We've got an indoor drone racing league for schools that wants its own fleet: about 1,000 aircraft a year. The league owns them, pupils fly them, and its own volunteers pay for and do the repairs between heats. I'd like you to design the aircraft: a ducted FPV racing quadcopter in the 75 mm class (motor to motor across the diagonal), with a live HD picture. Aim for the middle of the market. It has to feel quick, but the league watches what each crash costs.

They already have 5.8 GHz goggles, 2.4 GHz radios and a stock of one-cell high-voltage lithium packs, so it must work with those. The packs are 3.8 V (4.35 V full), 450 mAh, with a 57 mm body made for the usual 16.3 x 6.3 mm slot, and a BT2.0 socket. A pupil must be able to change one by hand and not get the polarity wrong. The carrying cases have pockets 110 x 110 x 40 mm, and the aircraft has to go in complete.

Keep it under 42 g with the pack in. I want lift of at least three times the flying weight on a full pack, and three minutes of real racing. It'll hit walls and gates at up to 5 m/s, from any side, several times a day, and should fly on. A hand or a wall brushing its outer side mustn't meet a blade. Propellers, motors and the camera must be changeable at a classroom table without soldering.

**Design reasoning**

**What a day of racing asks**

At the 42 g limit, three times the weight is 126 g of lift, or 31.5 g from each rotor. A wall hit at 5 m/s carries ½ × 0.037 kg × 5² = 0.46 J for an aircraft of 37 g. Thrust is only 0.35 N a rotor, so crashes decide the structure. As the league pays for repairs, the pieces that meet the wall should bend, and those that wear out should come off alone.

**Four ducts round one square board**

A 75 mm diagonal puts the motors 53 mm apart. The electronics go in the middle, on a 28.5 mm square board with the standard 26 mm hole pattern. Set square to the aircraft, its corners would come within 17.3 mm of the motor axes, inside the ducts. Turned 45 degrees, its flat sides face the ducts with 1.2 mm to spare, and its corners reach into the gaps between them.

That fixes the propeller. Half the diagonal, 37.5 mm, less half the board leaves 23.2 mm for a duct's outer radius. A 45 mm propeller with the same gap and wall would need over 24 mm. A 40 mm one fits, in a 42.2 mm bore. Going down to 31 mm would raise the ideal power for the same lift by 40/31, almost a third, which the small pack can't spare.

Separate flight and video boards would be cheaper to replace one at a time. A second board about 5 mm higher would lift the camera and take the height from 36.2 to about 41 mm, too tall for the case. One board carries everything: video and radio on top, flight control and power underneath. A 6 mm foam bumper round the outside would also miss the case, at 110.2 mm, so the ducts are the bumpers.

**Lift from one cell**

Small brushed motors are cheap, but their brushes wear out and the league would keep buying them. I choose brushless 0802 outrunners of 22,000 rpm per volt, with the propeller straight on the 1 mm shaft. On a full pack I estimate 51,000 rpm, 3.5 A and 36 g a rotor.

Torque is 3.5 A × 0.43 mN m/A = 1.5 mN m. The motor gives 1.3 continuously and 2.2 at peak, so full throttle is for bursts. Hover takes about 1 A in each motor's windings; the cell gives less, as the speed controllers step its voltage down. Thrust pulls the rotor upward; a clip and washer under the lower bearing hold it down.

Diagonal pairs turn the same way, so two propellers of each hand are needed. The front blades sweep outward past the nose.

The propellers are injection moulded in nylon, which bends in a strike and fills thin blades: 0.7 mm at the tips, with 0.25 mm edges. At full speed each blade pulls with 0.082 g × 10.7 mm × (5,340 rad/s)² = 25 N, about 7 MPa at its root.

**A frame that gives way and comes back**

A carbon plate with separate guards is stiffer, but it adds joints exactly where walls hit. I make ducts, motor seats, bridges, posts and cell holder as one polypropylene moulding. It flexes a long way before it tears, and whether the volume, plus spares, carries the mould has to be costed.

Duct walls are about 0.8 mm, flared at the top except toward the centre. Four struts of 1.9 x 2.2 mm carry each motor. Even counted as cantilevers they see 0.088 N × 16.3 mm / 0.90 mm³ = 1.6 MPa from thrust.

Two mould halves shut on each other through every opening, with no slides. This asks for 0.8 degrees of draft on the tall faces, and for hooks and strap under the cell that are staggered from the tray and bars above it. Blind holes in the ends of the three low bridges keep them from sinking.

**Keeping the cell in and the camera alive**

The cell slides in from the rear, over two front hooks and a rear strap, up to a stop under the front bridge. A foam pad above it, squeezed by a third, presses it down with about 4.5 N. A latch would hold harder, but is one more thing for pupils to break.

The foam gives about 5 N of friction, some 40 times the weight of the 12.7 g cell. Alone it would need 32 mm to stop the cell in a tail-first hit at 5 m/s, and a duct has only 17 mm to give before the wall meets the motor. So a rubber band, a 15 x 1 mm O-ring, hooks over the front edge of the rear strap, runs back outside the legs and closes behind the cell's plug, below its leads. Stretched to twice its length it adds about 5 N: 0.16 J / 10 N = 16 mm. That keeps the cell in its holder, but a flat wall meets the plug sooner, after 49.1 − 39.5 = 9.6 mm, and stops the cell through it. It also adds a step to each pack change.

The camera looks 20 degrees up, so its view is level when the aircraft leans 20 degrees into forward flight. A rigid canopy would pass knocks on to the lens. Instead a soft TPU mount, injection moulded, grips lens and board by 0.2 mm a side and closes behind the board with a bead.

Its four feet screw to the frame's posts. They also squeeze the board's silicone grommets from 3.4 to 3.0 mm, which holds the board while keeping motor vibration off its gyro.

**Wires and plugs**

Each motor's three leads loop under a strut to a plug beneath the board. The cell lead is soldered to the board and ends in a keyed BT2.0 plug, whose pins sit 1 mm behind its mouth so that the key acts first. The camera has a six-wire plug. The video antenna snaps on and its sleeve is tied to a strut. The receiver's aerial is a 31 mm wire, a quarter wave at 2.4 GHz, held in the mount's front leg. The set-up socket faces up and stays open in the finished aircraft.

**Building and mending**

1. Stick in the foam pad, set the motors on their seats and drive three M1.4 screws into each from below.
2. Lower the board on its grommets, leading the cell plug out through the open rear of the holder. Fit the antenna.
3. Push the camera into its mount from behind, drive the mount's four screws and thread the aerial through its front leg.
4. Plug in the camera and motors, press on the propellers and slide in a cell. Plug it in and stretch the band from the strap to behind the plug.

A propeller pulls off. A motor needs its plug and three screws, with the cell out. The camera comes away with its mount: one plug and four screws, once the aerial is drawn out of the front leg.

**Check against the brief**

- 75 mm class: met, 74.95 mm.
- Case pocket: met, 98.2 x 98.2 x 36.2 mm in 110 x 110 x 40.
- Under 42 g: estimated at about 37 g; to be weighed.
- Three times the weight in lift: 4 × 36 / 37 = 3.9 estimated; to be tested.
- Three minutes of racing: to be tested. Using 80% of the pack allows an average of 0.36 Ah × 60 / 3 = 7.2 A, against 2.6 A in hover and 14.6 A at full throttle.
- Wall hits at 5 m/s: to be tested, from every side. Tail first, foam and band need 16 mm to stop the cell, but a flat wall meets its plug after 9.6 mm, so plug and leads take part of the blow: the frame needs a rear guard for them, within the case's 110 mm. From any side, a duct pushed in 1.1 mm meets the blades; what both then stand has to be worked out.
- No blade at the outer side: met. The rim stands at 18.1 mm and the tips reach 17.5, 1.1 mm inside the duct. The top is open: nearer the hub the blades rise about 1 mm above the rim, and toward the centre the rim steps down to 16.5 mm, which leaves the tips open.
- Their packs, changed by hand, polarity safe: met, with the 16.3 x 6.3 mm slot and keyed plug.
- Goggles and radios: the bands match. The league has to name its HD video system and radio protocol, which must match too; then the link is to be tested.
- Repairs without soldering: met for propellers, motors and camera.
- Price: not costed. Parts, moulds and usual repairs have to be priced against the middle of the market.

Weak spots that stay open:

- One damaged chip can cost the whole board, which lies open from above, and a torn cell lead needs soldering. The board needs a cover.
- Full throttle passes 3.5 A through motor plugs rated 1 A, and 14.6 A through a cell plug rated 9 A, 15 A at peak. The motor plugs must give way to ones rated for 3.5 A, and the cell plug's maker must say how long it stands over 9 A.
- The cell's middle lies 5 mm behind centre, which loads the rear rotors slightly more.
- If a pupil forgets the band, friction alone holds the cell, and a tail-first hit can slide it out. The holder needs a catch that shuts by itself and is stout enough for pupils' hands.
- The cell's leads loop behind its plug, where a flat wall reaches them once the rear ducts have given about 4 mm. A hard tail-first hit can pinch them or damage the plug, so the rear guard must cover both.
- The mount's screws form their threads in polypropylene, which will wear with repeated removal; wider posts with metal inserts are needed.

**Blades within reach**

Pupils change cells with their fingers near the open blades. So the flight control on every board, fitted or spare, must be set before delivery to keep the motors dead until the pilot arms them by radio, and to stop them when the link drops. These settings aren't in the model yet.

design.py (build123d, millimetres) builds the pieces and their assembly, and ends with product, the parts list, where each made piece names the folder of its shop programs. Its other words: bodies: what moves as one, the first standing still; joins: how the copies of a body hold; joints: a tree, each at 0 in the pose drawn; cables: drawn only; order: each copy with the way it comes from, and how far; show: about six seconds of the product at work; in_place: wound, tied or threaded where it sits; yearly: how many are made in a year; spec: the ratings, loads, sizes and flows of such a product; drives: what moves each axis; balances: it walks, flies, swims or balances. Part 1 of 2:

FILE: design.py
"""Ducted FPV racing quadcopter of the 75 mm class: one cell, four 0802 motors, HD camera. The nose points to -y."""

import functools
import math

from build123d import *


UP = (Align.CENTER, Align.CENTER, Align.MIN)
DOWN = (Align.CENTER, Align.CENTER, Align.MAX)
DRAFT = 0.8
SLOPE = math.tan(math.radians(DRAFT))

# Rotors: place, hand (1 anticlockwise), blade angle, way of the motor's leads
ARM = 26.5
ROTORS = {
    "front right": (-ARM, -ARM, -1, -115, 120),
    "front left": (ARM, -ARM, 1, -52, 60),
    "rear left": (ARM, ARM, -1, -46, -60),
    "rear right": (-ARM, ARM, 1, -64, -120),
}

# Ducts
DUCT_BORE, DUCT_WALL, LIP_R = 21.1, 0.8, 22.6
DUCT_LOW, DUCT_STEP, DUCT_TOP = 11.7, 16.5, 18.1
DUCT_EDGE = 0.3
DUCT_THROAT, LIP_Z = DUCT_LOW + DUCT_EDGE, DUCT_TOP - DUCT_EDGE
DUCT_MID = DUCT_BORE + DUCT_WALL / 2
STEP_OVER, BUTTRESS = 1, 6.5  # degrees past the inner quarter: the rim's step, the end of the thick wall at a bridge
STRUT_W, STRUT_H = 1.9, 2.2
STRUT_LINE = [(4, 5.6), (12.7, 8.2), (22.2, 12.4)]  # radius, height
SEAT_R, SEAT_LOW, SEAT_TOP, SEAT_HOLE = 4.8, 4.8, 6.6, 3.4
MOTOR_PCD, MOTOR_THREAD, MOTOR_CLEAR = 6.6, 1.4, 1.6  # the standard face of 0802 motors: 3 x M1.4 on 6.6

# Bridges and posts
BRIDGE_W, BRIDGE_FLARE, BRIDGE_SPAN, BRIDGE_TOP = 1.7, 4.2, 9.8, 14.8
CORE_OUT, CORE_D, CORE_DEEP = 3.7, 1.5, 2.2  # blind holes from below, against sink at the bridges' ends
REAR_BRIDGE_Y, REAR_BRIDGE_W, REAR_BRIDGE_LOW = 28.8, 2.6, 16.2
ARCH_W, ARCH_R, HAUNCH = 9.2, 2.2, 1.2  # the rear bridge's underside sweeps down into the ducts
MARK_D, MARK_DEEP, MARK_OUT, STRUT_MARK = 1.2, 0.1, 2.4, 18.8  # seats of the ejector pins on bridges and struts
POST_SQUARE = 26  # the standard pattern of whoop boards
POST = POST_SQUARE / math.sqrt(2)
POST_LOW, POST_SHOULDER, POST_TOP = 9.2, 11.2, 14.2
POST_BASE, POST_PIN, POST_PILOT, POST_DEEP = 4.2, 2.6, 1.1, 4.2
BEAM_W, BEAM_H, BEAM_LOW = 1.4, 1.4, 9.6
CROSS_BEAM = [(-6.55, DUCT_LOW), (-3.4, BEAM_LOW), (3.4, BEAM_LOW), (6.55, DUCT_LOW)]  # underside, from duct to duct
POST_ARM = [(POST + 1.5, BEAM_LOW), (22.5, BEAM_LOW), (ARM, DUCT_LOW)]  # underside, from post to bridge
REAR_ARM = [(POST + 1.5, BEAM_LOW), (24.2, BEAM_LOW), (25, 10.4), (25.3, 15), (26.3, 15.9), (28, REAR_BRIDGE_LOW)]
REAR_ARM_TOP = [(28, LIP_Z - 0.2), (24, 17.2), (23.6, BEAM_LOW + BEAM_H), (POST + 1.5, BEAM_LOW + BEAM_H)]
REAR_ARM_BENDS = (2.4, 1)  # radii of its back, above and below

# Cell holder: the standard 16.3 x 6.3 slot
SLOT_W, SLOT_H, HOOK_T, HOOK_IN = 16.3, 6.3, 1, 1.5  # the front legs end in hooks; a strap joins the rear ones under the cell
HOLDER_WALL, RAIL_LOW, BAR_T, HOOK_ROOT = 1.1, 6, 1, 0.3
BAR_LOW = HOOK_T + SLOT_H
HOLDER_TOP = BAR_LOW + BAR_T
BAR_Y, BAR_W, BAR_HALF, WEB_Y = 13, 1.4, 11, 10.2  # the front cross bar, and the webs from rails to skirts
REAR_BAR_Y = 9.2  # behind it the holder is open, and the cell's plug drops through
RAIL_END = BAR_Y + BAR_W / 2
PAD_L, PAD_W, PAD_T, PAD_SEAT, PAD_PLAY, TRAY_WALL = 15, 7.5, 2.5, 1.55, 0.2, 0.8  # foam, squeezed by a third, presses the cell down with 4.5 N
TRAY = (SLOT_W + HOLDER_WALL, PAD_W + PAD_PLAY + 2 * TRAY_WALL, PAD_SEAT + TRAY_WALL)
STOP_Y, STOP_W, STOP_TIP, STOP_T, STOP_LOW, KEEL_T = 23.5, 4, 1.8, 1, 5.2, 1.1  # the cell is pushed home against a stop under the front bridge
KEEL = [(POST + 1.6, BEAM_LOW + 0.2), (STOP_Y + 0.2, BAR_LOW + 0.3), (STOP_Y + 0.2, STOP_LOW + 0.6), (STOP_Y + STOP_T, STOP_LOW + 0.6), (ARM + 0.6, DUCT_LOW + 0.2), (STOP_Y - 1, BEAM_LOW + 0.6)]
LEG_Y, LEG_W = 6.5, 2.6
SKIRT_AT, SKIRT_W, SKIRT_LOW = 43.5, 6.9, 4  # degrees from the x axis, width, lower edge

# Propeller, from the hub's underside. Rows: radius, leading edge (y, z), trailing edge (y, z), thickness, camber
PROP_Z, PROP_D, HUB_D, HUB_H = 14.8, 40, 4.7, 5.2
PROP_BORE, PROP_GRIP, PROP_LEAD = 1.04, 0.9, 0.5  # for the standard 1 mm shaft, which crushes three flat ribs in the bore
BLADE_ROWS = [  # 25 mm of pitch
    (1.2, (1.6, 3.4), (-1.3, 1.1), 1.2, 0.1),
    (3, (2.9, 3.8), (-1.3, 1.1), 1, 0.2),
    (5, (4.5, 4.2), (-1.1, 1.1), 0.9, 0.2),
    (9, (5.9, 4.2), (-0.9, 1.2), 0.8, 0.2),
    (13, (6.1, 3.6), (-1.1, 1.4), 0.75, 0.2),
    (17, (4.6, 2.9), (-1.7, 1.6), 0.7, 0.2),
    (20.4, (2.2, 2.4), (-2.4, 1.8), 0.7, 0.1),
]
BLADE_EDGE = 0.25  # so that they fill

# Motor 0802, from its mounting face
BASE_T, BASE_LOBE, TUBE_D, TUBE_TOP = 1.9, 2.5, 3.6, 6
BELL_D, BELL_LOW, BAND_TOP, BELL_TOP, BOSS_D, WINDOWS = 10.5, 2.9, 6.4, 7.5, 3, 5
BOSS_TOP = PROP_Z - SEAT_TOP
STATOR_D, STATOR_H, STATOR_LOW, TEETH, TOOTH_W = 8, 2, 3.6, 9, 0.8  # the stack is of 0.2 mm laminations
COIL_FROM, COIL_TO, COIL_T = 2.5, 3.55, 0.35
MAGNETS, MAGNET_T, MAGNET_H, MAGNET_ARC, AIR_GAP = 12, 0.6, 2.4, 25, 0.15  # N52SH, in a steel ring that carries their flux
FLUX_BORE = STATOR_D + 2 * (AIR_GAP + MAGNET_T)
SHAFT_D, SHAFT_LOW, SHAFT_TOP = 1, -0.9, 12.9
BEARING_D, BEARING_H = 3, 1  # ball bearing 681: 1 x 3 x 1
WASHER_T, CLIP_T, CLIP_GROOVE = 0.15, 0.2, 0.7
CLIP_TOP = -WASHER_T - 0.05
TAB_R, TAB_W, TAB_T = 5.6, 3, 0.5
MOTOR_SCREW_L = 3.5

# Main board; its own x axis is turned 45 degrees from the craft's
BOARD_W, BOARD_T, BOARD_Z, BOARD_TURN = 28.5, 1, 12.2, 45
CLAW_D, CLAW_EAR, CLAW_THROAT, GROMMET_D = 3.4, 5.4, 2.8, 4.6
GROMMET_H, GROMMET_BORE = 3.4, 2.5  # free sizes; the mount's foot squeezes it by 12%
GROMMET_LOW = (POST_SHOULDER + POST_TOP - GROMMET_H) / 2
SOCKET_OUT, SOCKET_ALONG, SOCKET_PITCH, SOCKET_SHIFT = 12.9, 6, 1.25, 0.45  # the middle pin's place; the body stands inward of its pins
SOCKET_SIZE, MOTOR_PLUG_SIZE, PLUG_IN, PLUG_RIM = (5.5, 3.2, 4.2), (4.25, 2.2, 4), 2.5, 0.8  # PicoBlade: through-hole header 53047-0310 and plug 51021-0300
MOTOR_SOCKETS = {  # x, y, turn, on the underside
    "front right": (-SOCKET_OUT, SOCKET_ALONG, 90),
    "front left": (SOCKET_ALONG, -SOCKET_OUT, 180),
    "rear left": (SOCKET_OUT, -SOCKET_ALONG, -90),
    "rear right": (-SOCKET_ALONG, SOCKET_OUT, 0),
}
SETUP_SOCKET, CAMERA_SOCKET = (12.3, 1.8, 90), (2, 12.3, 180)  # both on top and open to the sky
SIGNAL_PITCH, SIGNAL_W, SIGNAL_H, SIGNAL_IN = 0.8, 2, 2.3, 1.8  # JST SUR, upright
PLUG_GRIP = 0.04
SETUP_POLES, CAMERA_POLES = 5, 6
COAX_SOCKET, COAX_TAIL, COAX_Z = (-10, 4.2), 3.2, 1.7  # U.FL
CELL_PADS = [(12.4, 7.6), (7.6, 12.4)]  # plus, minus
AERIAL_PAD = (-8.4, -12.9)

# Camera and mount; the camera's own z is its line of sight, from the housing's front face
CAMERA_TILT, CAMERA_Y, CAMERA_Z = 20, -2.1, 28
CAMERA_W, CAMERA_H, CAMERA_DROP, CAMERA_T, CAMERA_BACK = 13.6, 14, 0.8, 0.8, 3.4  # the camera's board
LENS_D, LENS_FRONT, LENS_HEAD, LENS_THREAD, HOLDER_W = 9, 8.4, 3, 7, 9.4
GLASS_D, GLASS_TOP = 3.4, LENS_FRONT - 0.5
MOUNT_WALL, HOUSING_W, HOUSING_H, HOUSING_DROP, HOUSING_DEEP, GUARD_D = 1.2, 16, 17.8, 1.5, 4.8, 11.6
MOUNT_GRIP, BEAD, BEAD_PRESS, BORE_LEAD = 0.2, 0.6, 0.1, 0.6  # the soft mount stretches over lens and board, and a bead closes behind the board
POCKET_ROWS = [(MOUNT_WALL, MOUNT_GRIP), (CAMERA_BACK - BEAD_PRESS, MOUNT_GRIP), (CAMERA_BACK + 0.2, MOUNT_GRIP + BEAD), (CAMERA_BACK + 0.6, MOUNT_GRIP + BEAD), (HOUSING_DEEP, 0)]  # depth, how far inside the board's edge
WINDOW_FROM, WINDOW_TO, WINDOW_H = 0.4, 5.4, 7
FOOT_D, FOOT_T, FOOT_HOLE = 4.8, 1.5, 1.7
FOOT_TOP = POST_TOP + FOOT_T
SIDE_LEG = [(6, 27.6, 2), (17.7, 13.3, 1.2)]  # x, z, radius; it runs full width through its foot
FRONT_LEG = [(-18, POST_TOP - 1), (-11.7, 26.2), (-3.4, 23.4), (-4.4, 20.6), (-14.1, 15.7), (-15.6, POST_TOP - 1)]
FRONT_SLOT = [(-13.5, 18), (-11.2, 23.2), (-8.8, 22.4), (-10.8, 19.9)]
FRONT_LEG_W = 2.4
REAR_LEG = [(-2.4, 17.9), (2.8, 16), (13.8, 16), (POST - 2.4, POST_TOP)]  # underside, 1.6 over the video encoder
REAR_LEG_W, REAR_LEG_T = 3.2, 1.4
FLANGE_D, FLANGE_T, MOUNT_SCREW_L = 3.4, 0.3, 5

# Cell, its plug and the video antenna
CELL_W, CELL_T, CELL_L = 16.38, 6.2, 57
CELL_REAR = CELL_L - STOP_Y
CELL_PLUG_SIZE, CELL_NOSE, CELL_KEY, CELL_PITCH = (6.6, 4, 6), (5.2, 2.6, 3.5), 0.9, 2.4  # BT2.0 pattern: a shroud over a nose with two cut corners
CELL_CAP, PIN_D, PIN_BACK, CONTACT_D = 7, 1, 1, 1.6  # the pins end behind the shroud's mouth, so the key acts first
CELL_MID = HOOK_T + CELL_T / 2
BAND_AT, BAND_RISE, BAND_T = (0, 5.185, 0.58), 3.8, 0.7  # an O-ring at twice its free length; it starts ahead of the rear strap, under the cell, and rises aft
BAND_LOOP = [(9.39, 0), (8.11, 28.42), (3.32, 34.42)]  # half of its inside: round the leg, the cell's cap and the plug
SLEEVE_D, SLEEVE_L, SLEEVE_FOOT, SLEEVE_RISE = 4.3, 12, (11.5, 25, 5), 17
TIE_AT, TIE_T = (11.9, 26.8), 0.4  # thread that lashes the sleeve under a strut, out of the propeller's reach
TIE_LOOP = [(-2.2, 4), (1.9, 3.8), (2.8, 6.4), (0.2, 10.3), (-1.7, 10.4)]  # inside, across the crossing


def polar(radius, angle):
    return radius * math.cos(math.radians(angle)), radius * math.sin(math.radians(angle))


def radial_plane(angle):
    """The upright plane through the z axis whose x is the radius at that angle."""
    return Plane((0, 0, 0), (*polar(1, angle), 0), (*polar(1, angle - 90), 0))


def bore_at(z):
    return DUCT_BORE + (z - DUCT_THROAT) * SLOPE


def duct_section(kind):
    """The duct's wall as radius and height: flared, thick at a bridge, or low toward the centre."""
    out = DUCT_BORE + DUCT_WALL
    with BuildSketch(mode=Mode.PRIVATE) as section:
        with BuildLine():
            start = Polyline((DUCT_BORE + 0.2, DUCT_LOW), (DUCT_BORE, DUCT_THROAT), (bore_at(DUCT_STEP), DUCT_STEP))
            if kind == "low":
                Polyline(start @ 1, (out + 0.08, DUCT_STEP), (out + 0.16, DUCT_LOW), start @ 0)
            else:
                flare = RadiusArc(start @ 1, (out, DUCT_TOP), 2.6)
                Line(flare @ 1, (LIP_R - DUCT_EDGE, DUCT_TOP))
                lip = RadiusArc((LIP_R - DUCT_EDGE, DUCT_TOP), (LIP_R, LIP_Z), DUCT_EDGE)
                if kind == "thick":
                    Polyline(lip @ 1, (LIP_R + 0.1, DUCT_LOW), start @ 0)
                else:
                    under = RadiusArc(lip @ 1, (out + 0.07, DUCT_STEP - 0.8), -4.6)
                    Polyline(under @ 1, (out, DUCT_LOW), start @ 0)
        make_face()
    return section.sketch


def strut_arc():
    return Edge.make_three_point_arc(*[(r, 0, z) for r, z in STRUT_LINE])


@functools.cache
def strut():
    """One curved strut along +x; its outer end shows as a bump under the duct."""
    path = strut_arc()
    with BuildPart(mode=Mode.PRIVATE) as bar:
        with BuildSketch(Plane(path @ 0, x_dir=(path % 0).cross(Vector(0, 1, 0)), z_dir=path % 0)):
            Ellipse(STRUT_H / 2, STRUT_W / 2)
        revolve(axis=Axis(path.arc_center, (0, -1, 0)), revolution_arc=math.degrees(path.length / path.radius))
        with BuildSketch(Plane.XZ):
            Polygon((SEAT_R - 0.4, SEAT_LOW + 0.1), (SEAT_R + 1, SEAT_LOW - 0.2), (DUCT_MID - 1, SEAT_LOW), (DUCT_MID + 0.1, DUCT_LOW - 1),
                    (DUCT_MID + 0.35, DUCT_THROAT), (DUCT_MID + 0.35, DUCT_STEP), (SEAT_R + 1.4, SEAT_TOP + 1.4), (SEAT_R - 0.1, SEAT_TOP - 0.1), (SEAT_R - 0.4, SEAT_TOP - 0.1), align=None)
        revolve(axis=Axis.Z, mode=Mode.INTERSECT)
        mark = (STRUT_MARK - STRUT_LINE[0][0]) / (STRUT_LINE[-1][0] - STRUT_LINE[0][0])
        with Locations(Plane(path @ mark, (0, 1, 0), (path % mark).cross(Vector(0, 1, 0))).offset(STRUT_H / 2 - 2 * MARK_DEEP)):
            Cone(MARK_D / 2, MARK_D / 2 + 0.7, 1, align=UP, mode=Mode.SUBTRACT)
    return bar.part


@functools.cache
def duct(rear):
    """A duct on the +x side, about its own axis, with its struts, motor seat and the skirt beside the cell."""
    inner = 180 if rear else 90  # where the quarter that faces the centre begins
    ends = [inner - BUTTRESS, inner - STEP_OVER, inner + 90 + STEP_OVER, inner + 90 + BUTTRESS]
    if rear:
        runs = [("low", ends[1], ends[2]), ("thick", ends[2], ends[3]), ("flared", ends[3], ends[1] + 360)]
    else:
        runs = [("thick", ends[0], ends[1]), ("low", ends[1], ends[2]), ("thick", ends[2], ends[3]), ("flared", ends[3], ends[0] + 360)]
    with BuildPart(mode=Mode.PRIVATE) as ring:
        for kind, start, end in runs:
            with BuildSketch(radial_plane(start)):
                add(duct_section(kind))
            revolve(axis=Axis.Z, revolution_arc=end - start)
        with BuildPart():
            with BuildSketch(Plane.XZ):
                lean = (DUCT_LOW - SKIRT_LOW) * SLOPE
                Polygon((DUCT_BORE + 0.2, DUCT_LOW), (DUCT_BORE + 0.2 + lean, SKIRT_LOW), (DUCT_BORE + 1.1, SKIRT_LOW), (DUCT_BORE + 1.1 + lean, DUCT_LOW), align=None)
            revolve(axis=Axis.Z)
            with BuildSketch(radial_plane(270 + (SKIRT_AT if rear else -SKIRT_AT))) as side:
                Polygon((-SKIRT_W / 2, DUCT_LOW + 1), (0.3 - SKIRT_W / 2, SKIRT_LOW + 0.1), (0, SKIRT_LOW + 0.5), (SKIRT_W / 2 - 0.3, SKIRT_LOW + 0.1), (SKIRT_W / 2, DUCT_LOW + 1), align=None)
                fillet(side.vertices().group_by(Axis.Y)[0], 0.7)
            extrude(amount=ARM, mode=Mode.INTERSECT)
        with PolarLocations(0, 4):
            add(strut())
        with BuildSketch(Plane.XY.offset(SEAT_LOW)):
            Circle(SEAT_R)
            Circle(SEAT_HOLE / 2, mode=Mode.SUBTRACT)
            with PolarLocations(MOTOR_PCD / 2, 3):
                Circle(MOTOR_CLEAR / 2, mode=Mode.SUBTRACT)
        extrude(amount=SEAT_TOP - SEAT_LOW)
    return ring.part


def raised(line, by):
    return [(a, z + by) for a, z in reversed(line)]


def post_planes(angle):
    """The upright planes of a post's arm and of its cross beam."""
    return radial_plane(angle), radial_plane(angle + 90).offset(POST)


def holder_outline():
    """The cell holder's top in plan: a rectangle that ends in the four skirts."""
    with BuildSketch(mode=Mode.PRIVATE) as plan:
        Rectangle(2 * BAR_HALF, 2 * RAIL_END)
        with GridLocations(2 * ARM, 2 * ARM, 2, 2):
            Circle(DUCT_BORE + 0.7, mode=Mode.SUBTRACT)
    return plan.sketch


@functools.cache
def holder_side():
    """The rail on the +x side with its two legs: a hook in front, half of the strap behind."""
    x, lean = SLOT_W / 2, HOLDER_TOP * SLOPE
    with BuildPart(mode=Mode.PRIVATE) as side:
        with BuildSketch(Plane.XZ):
            Polygon((0, 0), (x + HOLDER_WALL - 0.3, 0), (x + HOLDER_WALL, 0.3), (x + HOLDER_WALL + lean, HOLDER_TOP), (x + lean, HOLDER_TOP), (x, HOOK_T + HOOK_ROOT), (x - HOOK_ROOT, HOOK_T), (0, HOOK_T), align=None)
        extrude(amount=RAIL_END, both=True)
        with BuildSketch(Plane.YZ):
            with Locations((0, RAIL_LOW)):
                Rectangle(2 * RAIL_END, HOLDER_TOP - RAIL_LOW, align=(Align.CENTER, Align.MIN))
            with Locations((-LEG_Y, RAIL_LOW / 2), (LEG_Y, RAIL_LOW / 2)):
                Trapezoid(LEG_W + 0.3, RAIL_LOW, 90 - 2 * DRAFT, rotation=180)
        extrude(amount=2 * x, mode=Mode.INTERSECT)
        with Locations((0, -LEG_Y, 0)):
            Box(SLOT_W - 2 * HOOK_IN, 2 * LEG_W, HOOK_T, align=UP, mode=Mode.SUBTRACT)
    return side.part


def cell_stop():
    """A plate ahead of the cell, braced by a keel to the front post and the front bridge."""
    along, _ = post_planes(270)
    with BuildPart(mode=Mode.PRIVATE) as stop:
        with BuildSketch(along):
            Polygon(*KEEL, align=None)
        extrude(amount=KEEL_T, both=True)
        with BuildSketch(Plane.XZ):
            with Locations((0, (STOP_LOW + BRIDGE_TOP) / 2)):
                Trapezoid(KEEL_T, BRIDGE_TOP - STOP_LOW, 90 - DRAFT, rotation=180)
        extrude(amount=2 * ARM, mode=Mode.INTERSECT)
        for z, width in ((STOP_LOW, STOP_TIP), (BEAM_LOW, STOP_W), (DUCT_LOW, STOP_W + 0.1)):
            with BuildSketch(Plane.XY.offset(z)):
                with Locations((0, -STOP_Y - STOP_T / 2 - 0.05)):
                    RectangleRounded(width, STOP_T + 2 * (z - STOP_LOW) * SLOPE, 0.4)
        loft(ruled=True)
    return stop.part


def bridge_cores():
    with BuildPart(mode=Mode.PRIVATE) as cores:
        with PolarLocations(ARM, 3, 180, 270):
            with Locations((0, -CORE_OUT, DUCT_LOW), (0, CORE_OUT, DUCT_LOW)):
                Cone(CORE_D / 2, CORE_D / 2 - 2 * CORE_DEEP * SLOPE, CORE_DEEP, align=UP)
    return cores.part


def make_frame():
    with BuildPart() as frame:
        for rear in (False, True):
            with Locations((ARM, ARM if rear else -ARM)):
                add(duct(rear))
        add(holder_side())
        mirror(about=Plane.YZ)
        # cross bars over the cell, and the webs that tie the rails to the skirts
        with BuildSketch(Plane.XY.offset(BAR_LOW)):
            add(holder_outline())
            Rectangle(3 * BAR_HALF, 2 * WEB_Y, mode=Mode.SUBTRACT)
            with Locations((0, BAR_W)):
                Rectangle(TRAY[0], 2 * RAIL_END, mode=Mode.SUBTRACT)
            with Locations((0, REAR_BAR_Y)):
                Rectangle(TRAY[0], BAR_W)
        extrude(amount=BAR_T)
        # the foam's tray, from rail to rail
        with Locations((0, 0, BAR_LOW)):
            Box(*TRAY, align=UP)
            Box(PAD_L + PAD_PLAY, PAD_W + PAD_PLAY, PAD_SEAT, align=UP, mode=Mode.SUBTRACT)
        add(cell_stop())
        # three low bridges, waisted between the ducts
        with BuildSketch(Plane.XY.offset(DUCT_LOW), mode=Mode.PRIVATE) as waist:
            with BuildLine():
                for way in (-1, 1):
                    ThreePointArc((way * BRIDGE_FLARE / 2, -BRIDGE_SPAN / 2), (way * BRIDGE_W / 2, 0), (way * BRIDGE_FLARE / 2, BRIDGE_SPAN / 2))
                    Line((-BRIDGE_FLARE / 2, way * BRIDGE_SPAN / 2), (BRIDGE_FLARE / 2, way * BRIDGE_SPAN / 2))
            make_face()
        with BuildSketch(Plane.XY.offset(DUCT_LOW)):
            with PolarLocations(ARM, 3, 180, 270):
                add(waist.sketch_local)
        extrude(amount=BRIDGE_TOP - DUCT_LOW)
        add(bridge_cores(), mode=Mode.SUBTRACT)
        with PolarLocations(ARM, 3, 180, 270):
            with Locations((0, -MARK_OUT, BRIDGE_TOP), (0, MARK_OUT, BRIDGE_TOP)):
                Cylinder(MARK_D / 2, MARK_DEEP, align=DOWN, mode=Mode.SUBTRACT)
        # the high rear bridge, an arch
        with BuildPart():
            with BuildSketch(Plane.XY.offset(REAR_BRIDGE_LOW - HAUNCH)):
                with Locations((0, REAR_BRIDGE_Y + 0.5)):
                    Rectangle(BRIDGE_SPAN + 2, REAR_BRIDGE_W + 1.4)
                with Locations((0, REAR_BRIDGE_Y + REAR_BRIDGE_W / 2 + 9)):
                    Circle(9, mode=Mode.SUBTRACT)
                with GridLocations(2 * ARM, 2 * ARM, 2, 2):
                    Circle(DUCT_BORE + DUCT_WALL, mode=Mode.SUBTRACT)
            extrude(amount=LIP_Z - REAR_BRIDGE_LOW + HAUNCH)
            with BuildSketch(Plane.XZ):
                with Locations((0, REAR_BRIDGE_LOW)):
                    RectangleRounded(ARCH_W, 3 * ARCH_R, ARCH_R, align=(Align.CENTER, Align.MAX))
            extrude(amount=-2 * ARM, mode=Mode.SUBTRACT)
            with Locations((0, REAR_BRIDGE_Y, LIP_Z)):
                Cylinder(MARK_D / 2, MARK_DEEP, align=DOWN, mode=Mode.SUBTRACT)
        # each post stands on a beam between two ducts and an arm to their bridge
        for angle in (0, 90, 180, 270):
            along, across = post_planes(angle)
            with BuildPart():
                with BuildSketch(along) as arm:
                    Polygon(*(REAR_ARM + REAR_ARM_TOP if angle == 90 else POST_ARM + raised(POST_ARM, BEAM_H)), align=None)
                    if angle == 90:
                        for corner, radius in zip(REAR_ARM_TOP[1:], REAR_ARM_BENDS):
                            fillet(arm.vertices().sort_by_distance(corner)[0], radius)
                extrude(amount=BEAM_W, both=True)
                with BuildSketch(across):
                    with Locations((0, (BEAM_LOW + DUCT_TOP) / 2)):
                        Trapezoid(BEAM_W, DUCT_TOP - BEAM_LOW, 90 - DRAFT * (angle == 90))
                extrude(amount=POST, mode=Mode.INTERSECT)
            with BuildSketch(across):
                Polygon(*CROSS_BEAM, *raised(CROSS_BEAM, BEAM_H), align=None)
            extrude(amount=BEAM_W / 2, both=True)
        with PolarLocations(POST, 4):
            with Locations((0, 0, POST_LOW)):
                Cylinder(POST_BASE / 2, POST_SHOULDER - POST_LOW, align=UP)
            with Locations((0, 0, POST_SHOULDER)):
                Cone(POST_PIN / 2, POST_PIN / 2 - 0.04, POST_TOP - POST_SHOULDER - 0.3, align=UP)
            with Locations((0, 0, POST_TOP)):
                Cone(POST_PIN / 2 - 0.04, POST_PIN / 2 - 0.15, 0.3, align=DOWN)
                Cone(POST_PILOT / 2 - POST_DEEP * SLOPE / 2, POST_PILOT / 2 + POST_DEEP * SLOPE / 2, POST_DEEP, align=DOWN, mode=Mode.SUBTRACT)
    return frame.part


def blade_line(row, lift):
    """Points across a blade from trailing to leading edge: its back (lift 1), mean line (0) or face (-1)."""
    x, (y1, z1), (y0, z0), thick, camber = row
    stretch = math.hypot(y1 - y0, z1 - z0) / (y1 - y0)
    shape = [(0, 0), (0.2, 0.65), (0.4, 0.92), (0.6, 1), (0.8, 0.85), (1, 0)]
    return [(x, y0 + t * (y1 - y0), z0 + t * (z1 - z0) + 4 * camber * t * (1 - t) + lift * (BLADE_EDGE + full * (thick * stretch - BLADE_EDGE)) / 2) for t, full in shape]


@functools.cache
def blade():
    with BuildPart(mode=Mode.PRIVATE) as wing:
        for row in BLADE_ROWS:
            back, face = ([p[1:] for p in blade_line(row, lift)] for lift in (1, -1))
            with BuildSketch(Plane.YZ.offset(row[0])):
                with BuildLine():
                    Spline(*back)
                    Line(back[-1], face[-1])
                    Spline(*face[::-1])
                    Line(face[0], back[0])
                make_face()
        loft()
        Cylinder(PROP_D / 2, 4 * HUB_H, rotation=(0, 0, 90), mode=Mode.INTERSECT)
    return wing.part


def make_propeller_ccw():
    with BuildPart() as propeller:
        Cylinder(HUB_D / 2, HUB_H, rotation=(0, 0, 105), align=UP)
        fillet(propeller.edges().group_by(Axis.Z)[-1], 1)
        fillet(propeller.edges().group_by(Axis.Z)[0], 0.3)
        with PolarLocations(0, 2):
            add(blade())
        with BuildSketch():
            Circle(PROP_BORE / 2)
            RegularPolygon(PROP_GRIP / 2, 3, major_radius=False, mode=Mode.INTERSECT)
        extrude(amount=HUB_H, mode=Mode.SUBTRACT)
        Cone(PROP_BORE / 2 + 0.2, PROP_GRIP / 2 - 0.05, PROP_LEAD, align=UP, mode=Mode.SUBTRACT)
    return propeller.part


def make_propeller_cw():
    with BuildPart() as propeller:
        add(mirror(make_propeller_ccw(), Plane.XZ, mode=Mode.PRIVATE))
    return propeller.part


CAMERA_PLANE = Plane((0, CAMERA_Y, CAMERA_Z), (1, 0, 0), (0, -math.cos(math.radians(CAMERA_TILT)), math.sin(math.radians(CAMERA_TILT))))


def camera_pocket():
    """The room for the camera's board, open at the back: a bead behind the board, a lead-in, and the mouth of the lens's bore."""
    with BuildPart(mode=Mode.PRIVATE) as pocket:
        for deep, inside in POCKET_ROWS:
            with BuildSketch(CAMERA_PLANE.offset(-deep)):
                with Locations((0, -CAMERA_DROP)):
                    RectangleRounded(CAMERA_W - 2 * inside, CAMERA_H - 2 * inside, 0.6)
        loft(ruled=True)
        with Locations(CAMERA_PLANE.offset(-MOUNT_WALL)):
            Cone(LENS_D / 2 + 0.2, LENS_D / 2 - MOUNT_GRIP, BORE_LEAD, align=UP)
    return pocket.part


def make_camera_mount():
    with BuildPart() as mount:
        # housing of the camera's board
        with BuildSketch(CAMERA_PLANE):
            with Locations((0, -HOUSING_DROP)):
                RectangleRounded(HOUSING_W, HOUSING_H, 1)
        extrude(amount=-HOUSING_DEEP)
        fillet(mount.faces().sort_by(Axis(CAMERA_PLANE.origin, CAMERA_PLANE.z_dir))[-1].edges(), 0.8)
        # guard round the lens
        with BuildSketch(Plane(CAMERA_PLANE.origin, CAMERA_PLANE.y_dir, CAMERA_PLANE.x_dir)) as guard:
            Polygon((0, 0), (GUARD_D / 2 + 0.6, 0), (GUARD_D / 2, 1), (GUARD_D / 2, LENS_FRONT), (0, LENS_FRONT), align=None)
            fillet(guard.vertices().group_by(Axis.Y)[-1].sort_by(Axis.X)[-1], 0.6)
            fillet(guard.vertices().group_by(Axis.Y)[1], 1.5)
        revolve(axis=Axis(CAMERA_PLANE.origin, CAMERA_PLANE.z_dir))
        # legs
        (x0, z0, _), (x1, z1, _) = SIDE_LEG
        for way in (-1, 1):
            for x, z, radius in SIDE_LEG:
                with BuildSketch(Plane((way * x, 0, z), (0, 1, 0), (way * (x1 - x0), 0, z1 - z0))):
                    Ellipse(0.9 * radius, radius)
            loft()
        with BuildPart() as fork:
            with BuildSketch(Plane.YZ):
                Polygon(*FRONT_LEG, align=None)
                Polygon(*FRONT_SLOT, align=None, mode=Mode.SUBTRACT)
            extrude(amount=FRONT_LEG_W / 2, both=True)
            fillet([edge for face in fork.faces().filter_by(Axis.X) for edge in face.outer_wire().edges()], 0.7)
        with BuildPart():
            with BuildSketch(Plane.YZ) as side:
                Polygon(*REAR_LEG, (POST - 1, POST_TOP), (POST - 1, FOOT_TOP - 0.2), *raised(REAR_LEG[:-1], REAR_LEG_T), align=None)
                for corner in REAR_LEG[1:-1]:
                    fillet([side.vertices().sort_by_distance(Vector(corner) + Vector(0, lift))[0] for lift in (0, REAR_LEG_T)], 2)
            extrude(amount=REAR_LEG_W / 2, both=True)
        # feet
        with BuildPart(mode=Mode.PRIVATE) as foot:
            Cylinder(FOOT_D / 2, FOOT_T, align=UP)
            fillet(foot.edges().group_by(Axis.Z)[-1], 0.7)
            chamfer(foot.edges().group_by(Axis.Z)[0], 0.3)
        with PolarLocations(POST, 4):
            with Locations((0, 0, POST_TOP)):
                add(foot.part)
                Cylinder(FOOT_HOLE / 2, FOOT_T, align=UP, mode=Mode.SUBTRACT)
            with Locations((0, 0, FOOT_TOP)):
                Cylinder(FLANGE_D / 2 + 0.1, 3, align=UP, mode=Mode.SUBTRACT)
        split(bisect_by=Plane.XY.offset(POST_TOP))
        # pocket and bore, both smaller than the camera
        add(camera_pocket(), mode=Mode.SUBTRACT)
        with Locations(CAMERA_PLANE.offset(-MOUNT_WALL)):
            Cylinder(LENS_D / 2 - MOUNT_GRIP, LENS_FRONT + MOUNT_WALL, align=UP, mode=Mode.SUBTRACT)
        # side windows of the guard
        with BuildSketch(Plane(CAMERA_PLANE.origin, CAMERA_PLANE.z_dir, CAMERA_PLANE.x_dir)) as window:
            with Locations(((WINDOW_FROM + WINDOW_TO) / 2, 0)):
                Rectangle(WINDOW_TO - WINDOW_FROM, WINDOW_H)
            fillet(window.vertices().group_by(Axis.X)[0], 3.2)
            fillet(window.vertices().group_by(Axis.X)[-1], 0.5)
        extrude(amount=CAMERA_W / 2, both=True, mode=Mode.SUBTRACT)
    return mount.part


def board_outline():
    """A square with an open claw for a grommet at each corner."""
    with BuildSketch(mode=Mode.PRIVATE) as plan:
        Rectangle(BOARD_W, BOARD_W)
        with PolarLocations(POST, 4, 45):
            Circle(CLAW_EAR / 2)
            Circle(CLAW_D / 2, mode=Mode.SUBTRACT)
            Rectangle(CLAW_EAR, CLAW_THROAT, align=(Align.MIN, Align.CENTER), mode=Mode.SUBTRACT)
    return plan.sketch


def make_main_board():
    with BuildPart() as board:
        with BuildSketch():
            add(board_outline())
        extrude(amount=BOARD_T)
    return board.part


def make_grommet():
    with BuildPart() as grommet:
        Cylinder(GROMMET_D / 2, GROMMET_H, align=UP)
        fillet(grommet.edges().filter_by(GeomType.CIRCLE), 0.3)
        with BuildSketch(Plane.XY.offset(BOARD_Z - GROMMET_LOW)):
            Circle(GROMMET_D)
            Circle(CLAW_D / 2, mode=Mode.SUBTRACT)
        extrude(amount=BOARD_T, mode=Mode.SUBTRACT)
        Cylinder(GROMMET_BORE / 2, GROMMET_H, align=UP, mode=Mode.SUBTRACT)
    return grommet.part


def make_motor_base():
    with BuildPart() as base:
        with BuildSketch() as star:
            Circle(TUBE_D / 2 + 0.6)
            with PolarLocations(MOTOR_PCD / 4, 3, 60):
                SlotCenterToCenter(MOTOR_PCD / 2, BASE_LOBE)
            with PolarLocations(MOTOR_PCD / 2, 3, 60):
                Circle(MOTOR_THREAD / 2, mode=Mode.SUBTRACT)
        extrude(amount=BASE_T)
        Cylinder(TUBE_D / 2, TUBE_TOP, align=UP)
        Cylinder(TUBE_D / 2 + 0.2, STATOR_LOW, align=UP)  # shoulder under the stator
        Cylinder(BEARING_D / 2 - 0.3, TUBE_TOP, align=UP, mode=Mode.SUBTRACT)
        with Locations((0, 0, 0), (0, 0, TUBE_TOP - BEARING_H)):
            Cylinder(BEARING_D / 2, BEARING_H, align=UP, mode=Mode.SUBTRACT)
    return base.part


def make_motor_tab():
    """The small board on which the windings meet the three leads."""
    with BuildPart() as tab:
        with BuildSketch(Plane.XY.offset(BASE_T)):
            Circle(TUBE_D / 2 + 0.8)
            Rectangle(TAB_R, TAB_W, align=(Align.MIN, Align.CENTER))
            Circle(TUBE_D / 2 + 0.2, mode=Mode.SUBTRACT)
        extrude(amount=TAB_T)
    return tab.part


def make_motor_stator():
    with BuildPart() as stack:
        with BuildSketch(Plane.XY.offset(STATOR_LOW)):
            Circle(STATOR_D / 2)
            Circle(COIL_TO + 0.15, mode=Mode.SUBTRACT)
            with PolarLocations(STATOR_D / 2, TEETH, 180 / TEETH):
                Rectangle(1.5, 0.6, mode=Mode.SUBTRACT)
            with PolarLocations(0, TEETH):
                Rectangle(COIL_TO + 0.3, TOOTH_W, align=(Align.MIN, Align.CENTER))
            Circle(COIL_FROM - 0.1)
            Circle(TUBE_D / 2, mode=Mode.SUBTRACT)
        extrude(amount=STATOR_H)
    return stack.part


def make_motor_coil():
    with BuildPart() as coil:
        with BuildSketch(Plane.YZ.offset(COIL_FROM)):
            with Locations((0, STATOR_LOW + STATOR_H / 2)):
                RectangleRounded(TOOTH_W + 2 * COIL_T, STATOR_H + 2 * COIL_T + 0.3, COIL_T + 0.2)
                Rectangle(TOOTH_W, STATOR_H, mode=Mode.SUBTRACT)
        extrude(amount=COIL_TO - COIL_FROM)
    return coil.part


def make_motor_bearing():
    with BuildPart() as bearing:
        Cylinder(BEARING_D / 2, BEARING_H, align=UP)
        Cylinder(SHAFT_D / 2 + 0.015, BEARING_H, align=UP, mode=Mode.SUBTRACT)
        for z in (0, BEARING_H - 0.1):  # the shields lie back between the rings
            with BuildSketch(Plane.XY.offset(z)):
                Circle(BEARING_D / 2 - 0.3)
                Circle(SHAFT_D / 2 + 0.3, mode=Mode.SUBTRACT)
            extrude(amount=0.1, mode=Mode.SUBTRACT)
    return bearing.part


def make_motor_bell():
    """The spoked top of the rotor."""
    with BuildPart() as bell:
        with BuildSketch(Plane.XZ):
            Polygon((SHAFT_D / 2, TUBE_TOP + 0.05), (0.8, TUBE_TOP + 0.05), (BOSS_D / 2, BAND_TOP + 0.3), (FLUX_BORE / 2 - 0.9, BAND_TOP + 0.1), (FLUX_BORE / 2 - 0.5, BAND_TOP - 0.4),
                    (FLUX_BORE / 2, BAND_TOP - 0.4), (FLUX_BORE / 2, BAND_TOP), (BELL_D / 2, BAND_TOP), (BELL_D / 2, BAND_TOP + 0.2), (BELL_D / 2 - 1.2, BELL_TOP - 0.1),
                    (BOSS_D / 2 + 0.3, BELL_TOP), (BOSS_D / 2, BOSS_TOP), (SHAFT_D / 2, BOSS_TOP), align=None)
        revolve(axis=Axis.Z)
        with BuildSketch(mode=Mode.PRIVATE) as window:
            Polygon(polar(2.1, -18), polar(4, -30), polar(4.9, -20), polar(4.9, 0), polar(4.9, 20), polar(4, 30), polar(2.1, 18), align=None)
            fillet(window.vertices(), 0.6)
        with BuildSketch():
            with PolarLocations(0, WINDOWS):
                add(window.sketch)
        extrude(amount=BOSS_TOP, mode=Mode.SUBTRACT)
    return bell.part


def make_motor_flux_ring():
    with BuildPart() as ring:
        with BuildSketch(Plane.XY.offset(BELL_LOW)):
            Circle(BELL_D / 2)
            Circle(FLUX_BORE / 2, mode=Mode.SUBTRACT)
        extrude(amount=BAND_TOP - BELL_LOW)
    return ring.part


def make_motor_magnet():
    with BuildPart() as magnet:
        with BuildSketch(radial_plane(-MAGNET_ARC / 2)):
            with Locations(((FLUX_BORE - MAGNET_T) / 2, STATOR_LOW + STATOR_H / 2)):
                Rectangle(MAGNET_T, MAGNET_H)
        revolve(axis=Axis.Z, revolution_arc=MAGNET_ARC)
    return magnet.part


def make_motor_shaft():
    with BuildPart() as shaft:
        with Locations((0, 0, SHAFT_LOW)):
            Cylinder(SHAFT_D / 2, SHAFT_TOP - SHAFT_LOW, align=UP)
        chamfer(shaft.edges().filter_by(GeomType.CIRCLE), 0.15)
        with BuildSketch(Plane.XY.offset(CLIP_TOP)):
            Circle(SHAFT_D)
            Circle(CLIP_GROOVE / 2, mode=Mode.SUBTRACT)
        extrude(amount=-CLIP_T, mode=Mode.SUBTRACT)
    return shaft.part


def make_motor_washer():
    with BuildPart() as washer:
        with BuildSketch(Plane.XY.offset(CLIP_TOP)):
            Circle(0.9)
            Circle(SHAFT_D / 2, mode=Mode.SUBTRACT)
        extrude(amount=WASHER_T)
    return washer.part


def make_motor_clip():
    with BuildPart() as clip:
        with BuildSketch(Plane.XY.offset(CLIP_TOP)):
            Circle(1)
            Circle(CLIP_GROOVE / 2, mode=Mode.SUBTRACT)
            Rectangle(2, CLIP_GROOVE - 0.12, align=(Align.MIN, Align.CENTER), mode=Mode.SUBTRACT)
        extrude(amount=-CLIP_T)
    return clip.part


def crossed_screw(length, flange):
    """A 1.4 mm pan head screw with a cross recess, with or without a flange."""
    high = flange + (0.5 if flange else 0.7)
    with BuildPart() as screw:
        Cylinder(1 if flange else 1.15, high, align=UP)
        fillet(screw.edges().group_by(Axis.Z)[-1], 0.4)
        if flange:
            Cylinder(FLANGE_D / 2, flange, align=UP)
        Cylinder(MOTOR_THREAD / 2, length, align=DOWN)
        chamfer(screw.edges().group_by(Axis.Z)[0], 0.2)
        for plane in (Plane.XZ, Plane.YZ):
            with BuildSketch(plane):
                Polygon((-0.7, high), (-0.2, high - 0.6), (0.2, high - 0.6), (0.7, high), align=None)
            extrude(amount=0.17, both=True, mode=Mode.SUBTRACT)
    return screw.part


def make_motor_screw():
    return crossed_screw(MOTOR_SCREW_L, 0)


def make_mount_screw():
    return crossed_screw(MOUNT_SCREW_L, FLANGE_T)


def keyed_socket(size, plug, deep):
    """A socket on z = 0 whose plug comes from above; a slot in one wall keys it."""
    with BuildPart() as socket:
        Box(*size, align=UP)
        with Locations((0, 0, size[2])):
            Box(plug[0] - PLUG_GRIP, plug[1], deep, align=DOWN, mode=Mode.SUBTRACT)
            with Locations((0, size[1] / 2)):
                Box(1.2, size[1], deep, align=DOWN, mode=Mode.SUBTRACT)
    return socket.part


def keyed_plug(size):
    """A plug with its nose on z = 0 and a key rib on one side."""
    with BuildPart() as plug:
        Box(*size, align=UP)
        chamfer(plug.edges().group_by(Axis.Z)[0], 0.3)
        with Locations((0, size[1] / 2, 0.5)):
            Box(1, 0.8, size[2] - 0.5, align=UP)
    return plug.part


def signal_sizes(poles):
    return (poles * SIGNAL_PITCH + 2.2, SIGNAL_W, SIGNAL_H), (poles * SIGNAL_PITCH + 0.8, SIGNAL_W - 0.8, SIGNAL_H)


def make_motor_socket():
    return keyed_socket(SOCKET_SIZE, MOTOR_PLUG_SIZE, PLUG_IN)


def make_motor_plug():
    with BuildPart() as plug:
        add(keyed_plug(MOTOR_PLUG_SIZE))
        with Locations((0, 0, MOTOR_PLUG_SIZE[2])):  # a rim for the fingernails
            Box(*SOCKET_SIZE[:2], PLUG_RIM, align=DOWN)
    return plug.part


def make_setup_socket():
    return keyed_socket(*signal_sizes(SETUP_POLES), SIGNAL_IN)


def make_camera_socket():
    return keyed_socket(*signal_sizes(CAMERA_POLES), SIGNAL_IN)


def make_camera_plug():
    return keyed_plug(signal_sizes(CAMERA_POLES)[1])


def make_coax_socket():
    with BuildPart() as socket:
        Box(2.6, 2.6, 0.35, align=UP)
        Cylinder(1, 1.25, align=UP)
    return socket.part


def make_coax_plug():
    with BuildPart() as plug:
        with Locations((0, 0, 0.45)):
            Cylinder(1.35, 1.3, align=UP)
        with Locations((COAX_TAIL / 2, 0, COAX_Z)):
            Box(COAX_TAIL, 1.6, 1)
        with Locations((0, 0, COAX_Z)):
            Box(2.4, 2, 0.5, align=UP)
        Cylinder(1 - PLUG_GRIP / 2, 1.25, align=UP, mode=Mode.SUBTRACT)
    return plug.part


def make_antenna_sleeve():
    """The shrink sleeve over the video antenna's dipole."""
    with BuildPart() as sleeve:
        with BuildSketch(Plane.XZ) as side:
            Polygon((0, 0), (0.9, 0), (SLEEVE_D / 2, 2.5), (SLEEVE_D / 2, SLEEVE_L), (0, SLEEVE_L), align=None)
            fillet(side.vertices().group_by(Axis.X)[-1], 0.9)
        revolve(axis=Axis.Z)
    return sleeve.part


def make_antenna_tie():
    with BuildPart() as tie:
        with BuildSketch(Plane.XZ, mode=Mode.PRIVATE) as loop:
            Polygon(*TIE_LOOP, align=None)
            fillet(loop.vertices(), 1)
        with BuildSketch(Plane.XZ):
            add(offset(loop.sketch_local, TIE_T, mode=Mode.PRIVATE))
            add(loop.sketch_local, mode=Mode.SUBTRACT)
        extrude(amount=TIE_T / 2, both=True)
    return tie.part


def make_camera_board():
    with BuildPart() as board:
        with BuildSketch(Plane.XY.offset(-CAMERA_BACK)):
            with Locations((0, -CAMERA_DROP)):
                RectangleRounded(CAMERA_W, CAMERA_H, 0.8)
        extrude(amount=CAMERA_T)
        with Locations((0, 2, -CAMERA_BACK)):  # video processor
            Box(6, 6, 0.8, align=DOWN)
        with Locations((0, -5.5, -CAMERA_BACK)):  # the harness's terminal
            Box(CAMERA_POLES * SIGNAL_PITCH + 1.4, SIGNAL_W, 1.2, align=DOWN)
    return board.part


def make_camera_sensor():
    with BuildPart() as sensor:
        with Locations((0, 0, CAMERA_T - CAMERA_BACK)):
            Box(5, 4, 0.6, align=UP)
    return sensor.part


def make_camera_holder():
    with BuildPart() as holder:
        with BuildSketch(Plane.XY.offset(CAMERA_T - CAMERA_BACK)):
            RectangleRounded(HOLDER_W + 1.2, HOLDER_W + 1.2, 1)
            Circle(LENS_THREAD / 2, mode=Mode.SUBTRACT)
        extrude(amount=CAMERA_BACK - CAMERA_T - MOUNT_WALL)
        with BuildSketch(Plane.XY.offset(-MOUNT_WALL)):
            Circle(LENS_D / 2 - 0.2)
            Circle(LENS_THREAD / 2, mode=Mode.SUBTRACT)
        extrude(amount=LENS_FRONT - LENS_HEAD + MOUNT_WALL - 0.6)
    return holder.part


def make_camera_lens():
    with BuildPart() as barrel:
        with BuildSketch(Plane.XZ):
            head = LENS_FRONT - LENS_HEAD
            Polygon((2.4, 0), (LENS_THREAD / 2, 0), (LENS_THREAD / 2, head), (LENS_D / 2, head), (LENS_D / 2, LENS_FRONT - 0.2), (LENS_D / 2 - 0.2, LENS_FRONT), (3.6, LENS_FRONT),
                    (3.5, LENS_FRONT - 0.25), (GLASS_D / 2 + 0.1, LENS_FRONT - 0.35), (GLASS_D / 2, GLASS_TOP), (GLASS_D / 2, head), (2.4, head - 1), align=None)
        revolve(axis=Axis.Z)
    return barrel.part


def make_camera_glass():
    with BuildPart() as glass:
        with BuildSketch(Plane.XZ):
            with BuildLine():
                Polyline((0, GLASS_TOP + 0.3), (0, GLASS_TOP - 1.6), (GLASS_D / 2, GLASS_TOP - 1.6), (GLASS_D / 2, GLASS_TOP - 0.1), (0.9, GLASS_TOP))
                TangentArc((0, GLASS_TOP + 0.3), (0.9, GLASS_TOP), tangent=(1, 0))
            make_face()
        revolve(axis=Axis.Z)
    return glass.part


def make_cell_pad():
    with BuildPart() as pad:
        Box(PAD_L, PAD_W, PAD_T, align=DOWN)
    return pad.part


def make_cell():
    """The pouch of a stick cell, behind its cap. The cap's end lies on y = 0."""
    with BuildPart() as cell:
        with BuildSketch(Plane.XZ.offset(CELL_CAP)):
            RectangleRounded(CELL_W, CELL_T, 0.8)
        extrude(amount=CELL_L - CELL_CAP)
        chamfer(cell.faces().sort_by(Axis.Y)[0].edges(), 0.7)
    return cell.part


def cell_key(play):
    """The section of the cell's nose: its two upper corners are cut off."""
    with BuildSketch(mode=Mode.PRIVATE) as section:
        Rectangle(CELL_NOSE[0] + play, CELL_NOSE[1] + play)
        chamfer(section.vertices().group_by(Axis.Y)[-1], CELL_KEY)
    return section.sketch


def make_cell_cap():
    with BuildPart() as cap:
        with BuildSketch(Plane.XZ):
            RectangleRounded(CELL_W - 0.2, CELL_T, 0.8)
        extrude(amount=CELL_CAP)
        with BuildSketch(Plane.XZ):
            add(cell_key(0))
        extrude(amount=-CELL_NOSE[2])
        chamfer(cap.faces().sort_by(Axis.Y)[-1].edges(), 0.2)
        with BuildSketch(Plane.XZ):
            with GridLocations(CELL_PITCH, 0, 2, 1):
                Circle(CONTACT_D / 2)
        extrude(amount=CELL_CAP, both=True, mode=Mode.SUBTRACT)
    return cap.part


def make_cell_contact():
    """A socket contact, from the face of the cap's nose to the cell's tab."""
    with BuildPart() as contact:
        with Locations((0, 0, CELL_NOSE[2])):
            Cylinder(CONTACT_D / 2, CELL_CAP + CELL_NOSE[2], align=DOWN)
            Cylinder(PIN_D / 2, CELL_NOSE[2], align=DOWN, mode=Mode.SUBTRACT)
    return contact.part


def make_cell_plug():
    """The shroud round the two pins, with its mouth on z = 0."""
    with BuildPart() as plug:
        with BuildSketch():
            RectangleRounded(*CELL_PLUG_SIZE[:2], 0.6)
            with GridLocations(CELL_PITCH, 0, 2, 1):
                Circle(PIN_D / 2, mode=Mode.SUBTRACT)
        extrude(amount=CELL_PLUG_SIZE[2])
        with BuildSketch():
            add(cell_key(0.1))
        extrude(amount=CELL_NOSE[2], mode=Mode.SUBTRACT)
    return plug.part


def make_cell_plug_pin():
    with BuildPart() as pin:
        with Locations((0, 0, PIN_BACK)):
            Cylinder(PIN_D / 2, CELL_PLUG_SIZE[2] - PIN_BACK, align=UP)
        fillet(pin.edges().group_by(Axis.Z)[0], 0.3)
    return pin.part


def make_cell_band():
    """The O-ring that holds the cell forward, as it lies when stretched."""
    with BuildPart() as band:
        with BuildSketch(mode=Mode.PRIVATE) as loop:
            Polygon(*BAND_LOOP, *[(-x, y) for x, y in reversed(BAND_LOOP)], align=None)
        with BuildSketch():
            add(offset(loop.sketch_local, BAND_T, mode=Mode.PRIVATE))
            add(loop.sketch_local, mode=Mode.SUBTRACT)
        extrude(amount=BAND_T / 2, both=True)
    return band.part


# Places
BOARD = Location((0, 0, BOARD_Z), (0, 0, BOARD_TURN))
CAMERA = CAMERA_PLANE.location
STATORS = [Location((x, y, SEAT_TOP), (0, 0, leads)) for x, y, _, _, leads in ROTORS.values()]

BELLS = [Location((x, y, SEAT_TOP), (0, 0, angle)) for x, y, _, angle, _ in ROTORS.values()]
PROPS = [bell * Pos(0, 0, BOSS_TOP) for bell in BELLS]
POSTS = PolarLocations(POST, 4).locations


def on_board(x, y, turn=0):
    return BOARD * Location((x, y, BOARD_T), (0, 0, turn))


def under_board(x, y, turn=0):
    return BOARD * Location((x, y, 0), (0, 0, turn)) * Rot(0, 180, 0)


SOCKETS = [under_board(*place) * Pos(0, -SOCKET_SHIFT, 0) for place in MOTOR_SOCKETS.values()]
MOTOR_PLUGS = [socket * Pos(0, 0, SOCKET_SIZE[2] - PLUG_IN) for socket in SOCKETS]
CAMERA_PLUG = on_board(*CAMERA_SOCKET) * Pos(0, 0, SIGNAL_H - SIGNAL_IN)
CELL_PLUG = Location((0, CELL_REAR, CELL_MID), (-90, 0, 180))
CELL = Location((0, CELL_REAR, CELL_MID))
POLES = [CELL_PLUG * Pos(side * CELL_PITCH / 2, 0, 0) for side in (-1, 1)]
SLEEVE = Location(SLEEVE_FOOT, (SLEEVE_RISE - 90, 0, 0))
BAND = Location(BAND_AT, (BAND_RISE, 0, 0))

if __name__ == "__main__":
    frame, mount, board = make_frame(), make_camera_mount(), make_main_board()
    propeller_cw, propeller_ccw = make_propeller_cw(), make_propeller_ccw()
    base, tab, stator, coil, bearing = make_motor_base(), make_motor_tab(), make_motor_stator(), make_motor_coil(), make_motor_bearing()
    bell, flux_ring, magnet, shaft = make_motor_bell(), make_motor_flux_ring(), make_motor_magnet(), make_motor_shaft()
    washer, clip, grommet = make_motor_washer(), make_motor_clip(), make_grommet()
    motor_screw, mount_screw, socket, plug = make_motor_screw(), make_mount_screw(), make_motor_socket(), make_motor_plug()
    assembly = Compound(children=[
        Location() * frame,  # Frame-1
        Location() * mount,  # Camera mount-1
        BOARD * board,  # Main board-1
        *[place * propeller_cw for place in PROPS[0::2]],  # Propeller CW
        *[place * propeller_ccw for place in PROPS[1::2]],  # Propeller CCW
        *[place * base for place in STATORS],  # Motor base
        *[place * tab for place in STATORS],  # Motor lead tab
        *[place * stator for place in STATORS],  # Motor stator
        *[place * Rot(0, 0, k * 360 / TEETH) * coil for place in STATORS for k in range(TEETH)],  # Motor coil
        *[place * Pos(0, 0, z) * bearing for place in STATORS for z in (0, TUBE_TOP - BEARING_H)],  # Motor bearing
        *[place * bell for place in BELLS],  # Motor bell
        *[place * flux_ring for place in BELLS],  # Motor flux ring
        *[place * Rot(0, 0, k * 360 / MAGNETS) * magnet for place in BELLS for k in range(MAGNETS)],  # Motor magnet
        *[place * shaft for place in BELLS],  # Motor shaft
        *[place * washer for place in BELLS],  # Motor washer
        *[place * clip for place in BELLS],  # Motor clip
        *[place * Location((*polar(MOTOR_PCD / 2, a), SEAT_LOW - SEAT_TOP), (180, 0, 0)) * motor_screw for place in STATORS for a in (60, 180, 300)],  # Motor screw
        *[place * Pos(0, 0, GROMMET_LOW) * grommet for place in POSTS],  # Grommet
        *[place * Pos(0, 0, FOOT_TOP) * mount_screw for place in POSTS],  # Mount screw
        *[place * socket for place in SOCKETS],  # Motor socket
        *[place * plug for place in MOTOR_PLUGS],  # Motor plug
        on_board(*SETUP_SOCKET) * make_setup_socket(),  # Setup socket-1
        on_board(*CAMERA_SOCKET) * make_camera_socket(),  # Camera socket-1
        CAMERA_PLUG * make_camera_plug(),  # Camera plug-1
        on_board(*COAX_SOCKET) * make_coax_socket(),  # Antenna socket-1
        on_board(*COAX_SOCKET) * make_coax_plug(),  # Antenna plug-1
        SLEEVE * make_antenna_sleeve(),  # Video antenna-1
        Location((*TIE_AT, 0), (0, 0, 45)) * make_antenna_tie(),  # Antenna tie-1
        CAMERA * make_camera_board(),  # Camera board-1
        CAMERA * make_camera_sensor(),  # Camera sensor-1
        CAMERA * make_camera_holder(),  # Camera lens holder-1
        CAMERA * make_camera_lens(),  # Camera lens-1
        CAMERA * make_camera_glass(),  # Camera glass-1
        Pos(0, 0, BAR_LOW + PAD_SEAT) * make_cell_pad(),  # Cell pad-1
        CELL * make_cell(),  # Cell-1
        CELL * make_cell_cap(),  # Cell cap-1
        *[place * make_cell_contact() for place in POLES],  # Cell contact
        CELL_PLUG * make_cell_plug(),  # Cell plug-1
        *[place * make_cell_plug_pin() for place in POLES],  # Cell plug pin
        BAND * make_cell_band(),  # Cell band-1
    ])


def at(place, x=0, y=0, z=0):
    return (place * Pos(x, y, z)).position


def cable(d, finish, points, first, last):
    """A cable on the frame that leaves and arrives along the ways given and runs smoothly through the points between."""
    points = [Vector(p) for p in points]
    ways = [Vector(first), *((b - p).normalized() + (p - a).normalized() for a, p, b in zip(points, points[1:], points[2:])), Vector(last)]
    return {"d": d, "finish": finish, "through": [["frame", [round(v, 2) for v in p], [round(v, 3) for v in way.normalized()]] for p, way in zip(points, ways)]}


# The front left motor's leads loop under a strut and up into their plug; the others mirror them. Point, then the step from wire to wire.
MOTOR_LEAD = [((30.2, -16.8, 8), (0.75, 0, 0)), ((29.4, -11.4, 7.4), (0.7, 0.3, 0.3)), ((25, -7.4, 7), (0.1, 0.7, 0.4)), ((20.4, -6, 4.6), (0.1, 0.8, 0)), ((15.8, -4.9, 3.2), (0.6, 0.9, 0))]


def motor_leads(k):
    x, y = list(ROTORS.values())[k][:2]
    sx, sy = math.copysign(1, x), -math.copysign(1, y)
    flip = lambda p: Vector(sx * p[0], sy * p[1], p[2])
    out = at(STATORS[k], 1) - at(STATORS[k])
    end = at(MOTOR_PLUGS[k], z=MOTOR_PLUG_SIZE[2])
    return [cable(0.7, "black rubber", [at(STATORS[k], TAB_R, -n * sx * sy * 0.9, BASE_T + TAB_T / 2), *(flip(p) + flip(step) * n for p, step in MOTOR_LEAD),
                                        end + flip((*polar(SOCKET_PITCH, BOARD_TURN), 0)) * n], out, (0, 0, 1)) for n in (-1, 0, 1)]


# The cell's plus lead runs aft between the rear post's beam and the cell, and turns into the plug by a loop that rolls as the plug is pulled
CELL_LEAD, CELL_LOOP = [(3.4, 15.5, 9.3), (3.3, 19.7, 8.2), (2.9, 25, 8.9), (1.8, 33, 12)], 4.6
COAX_RUN = [(-4.5, 1.2, 15), (-0.5, 3.4, 15.1), (2.4, 6.5, 15.1), (2.9, 11.5, 15.1), (4.6, 16.4, 15.4), (3, 20.9, 12.6), (3.7, 21.7, 10.6), (6.2, 20.8, 8.9), (9.6, 18.6, 7.5), (11.2, 19.2, 5.8), (11.5, 22, 4.4)]
AERIAL_RUN = [(3.3, -14, 16.2), (2.8, -11.9, 18.8), (0, -11.4, 20.6), (-3, -10.4, 19.4), (-4.6, -5.4, 16.4), (-6.2, -0.8, 15.9), (-8.4, 4.6, 16.8)]  # 31 mm, held in the front leg's slot


def cell_lead(pad, side, finish):
    back = CELL_REAR + CELL_PLUG_SIZE[2]
    loop = [Vector(side * CELL_PITCH / 2, back, CELL_MID + CELL_LOOP) + Vector(0, *polar(CELL_LOOP, angle)) for angle in range(90, -91, -45)]
    return cable(1.2, finish, [at(BOARD, *pad), *((side * x, y, z) for x, y, z in CELL_LEAD), *loop], (0, 0, -1), (0, -1, 0))


def camera_lead(n):
    step = (n - (CAMERA_POLES - 1) / 2) * SIGNAL_PITCH
    end = at(CAMERA_PLUG, -step, 0, SIGNAL_H)
    return cable(0.5, "black rubber", [at(CAMERA, step, -5.5, -CAMERA_BACK - 1.2), (0.85 * step - 2, 4.6 + 0.5 * step, 20.2), end + Vector(1.5, -1.5, 3.2), end], -CAMERA_PLANE.z_dir, (0, 0, -1))


def copies(name, first=1, count=1):
    return [f"{name}-{first + k}" for k in range(count)]


def stator_copies(k):
    return [f"{name}-{k + 1}" for name in ("Motor base", "Motor lead tab", "Motor stator")] + copies("Motor coil", k * TEETH + 1, TEETH) + copies("Motor bearing", 2 * k + 1, 2)


def rotor_copies(k):
    return [f"{name}-{k + 1}" for name in ("Motor bell", "Motor flux ring", "Motor shaft", "Motor washer", "Motor clip")] + copies("Motor magnet", k * MAGNETS + 1, MAGNETS)


PROP_COPIES = ["Propeller CW-1", "Propeller CCW-1", "Propeller CW-2", "Propeller CCW-2"]
CAMERA_COPIES = ["Camera board-1", "Camera sensor-1", "Camera lens holder-1", "Camera lens-1", "Camera glass-1"]
MOTOR = "brushless outrunner motor 0802, 22000 KV, 1 cell 4.35 V 5 A, shaft 1"
HD_CAMERA = "nano HD FPV camera, 720p60, 3.3 V 0.5 W, with lens"
STICK_CELL = "high-voltage lithium polymer stick cell, 3.8 V, 450 mAh, 75 C, with BT2.0 socket"
POWER_PLUG = "BT2.0 battery plug, 2 poles, 9 A, 15 A peak"
TORQUE_PER_AMP = 0.00043  # N m, from 22,000 rpm per volt
CAMERA_WAY = [CAMERA_PLANE.z_dir * -(LENS_FRONT + MOUNT_WALL + 0.2), CAMERA_PLANE.y_dir * 1.4, CAMERA_PLANE.z_dir * -HOUSING_DEEP * 0.75, CAMERA_PLANE.y_dir * 25]

product = {
    "name": "Ducted FPV racing quadcopter, 75 mm",
    "yearly": 1000,
    "pieces": {
        "Frame": {"folder": "frame", "material": "PP", "finish": "#55524c plastic"},
        "Camera mount": {"folder": "camera_mount", "material": "TPU", "finish": "#b8100c plastic"},
        "Main board": {"folder": "main_board", "material": "FR4", "finish": "black plastic"},
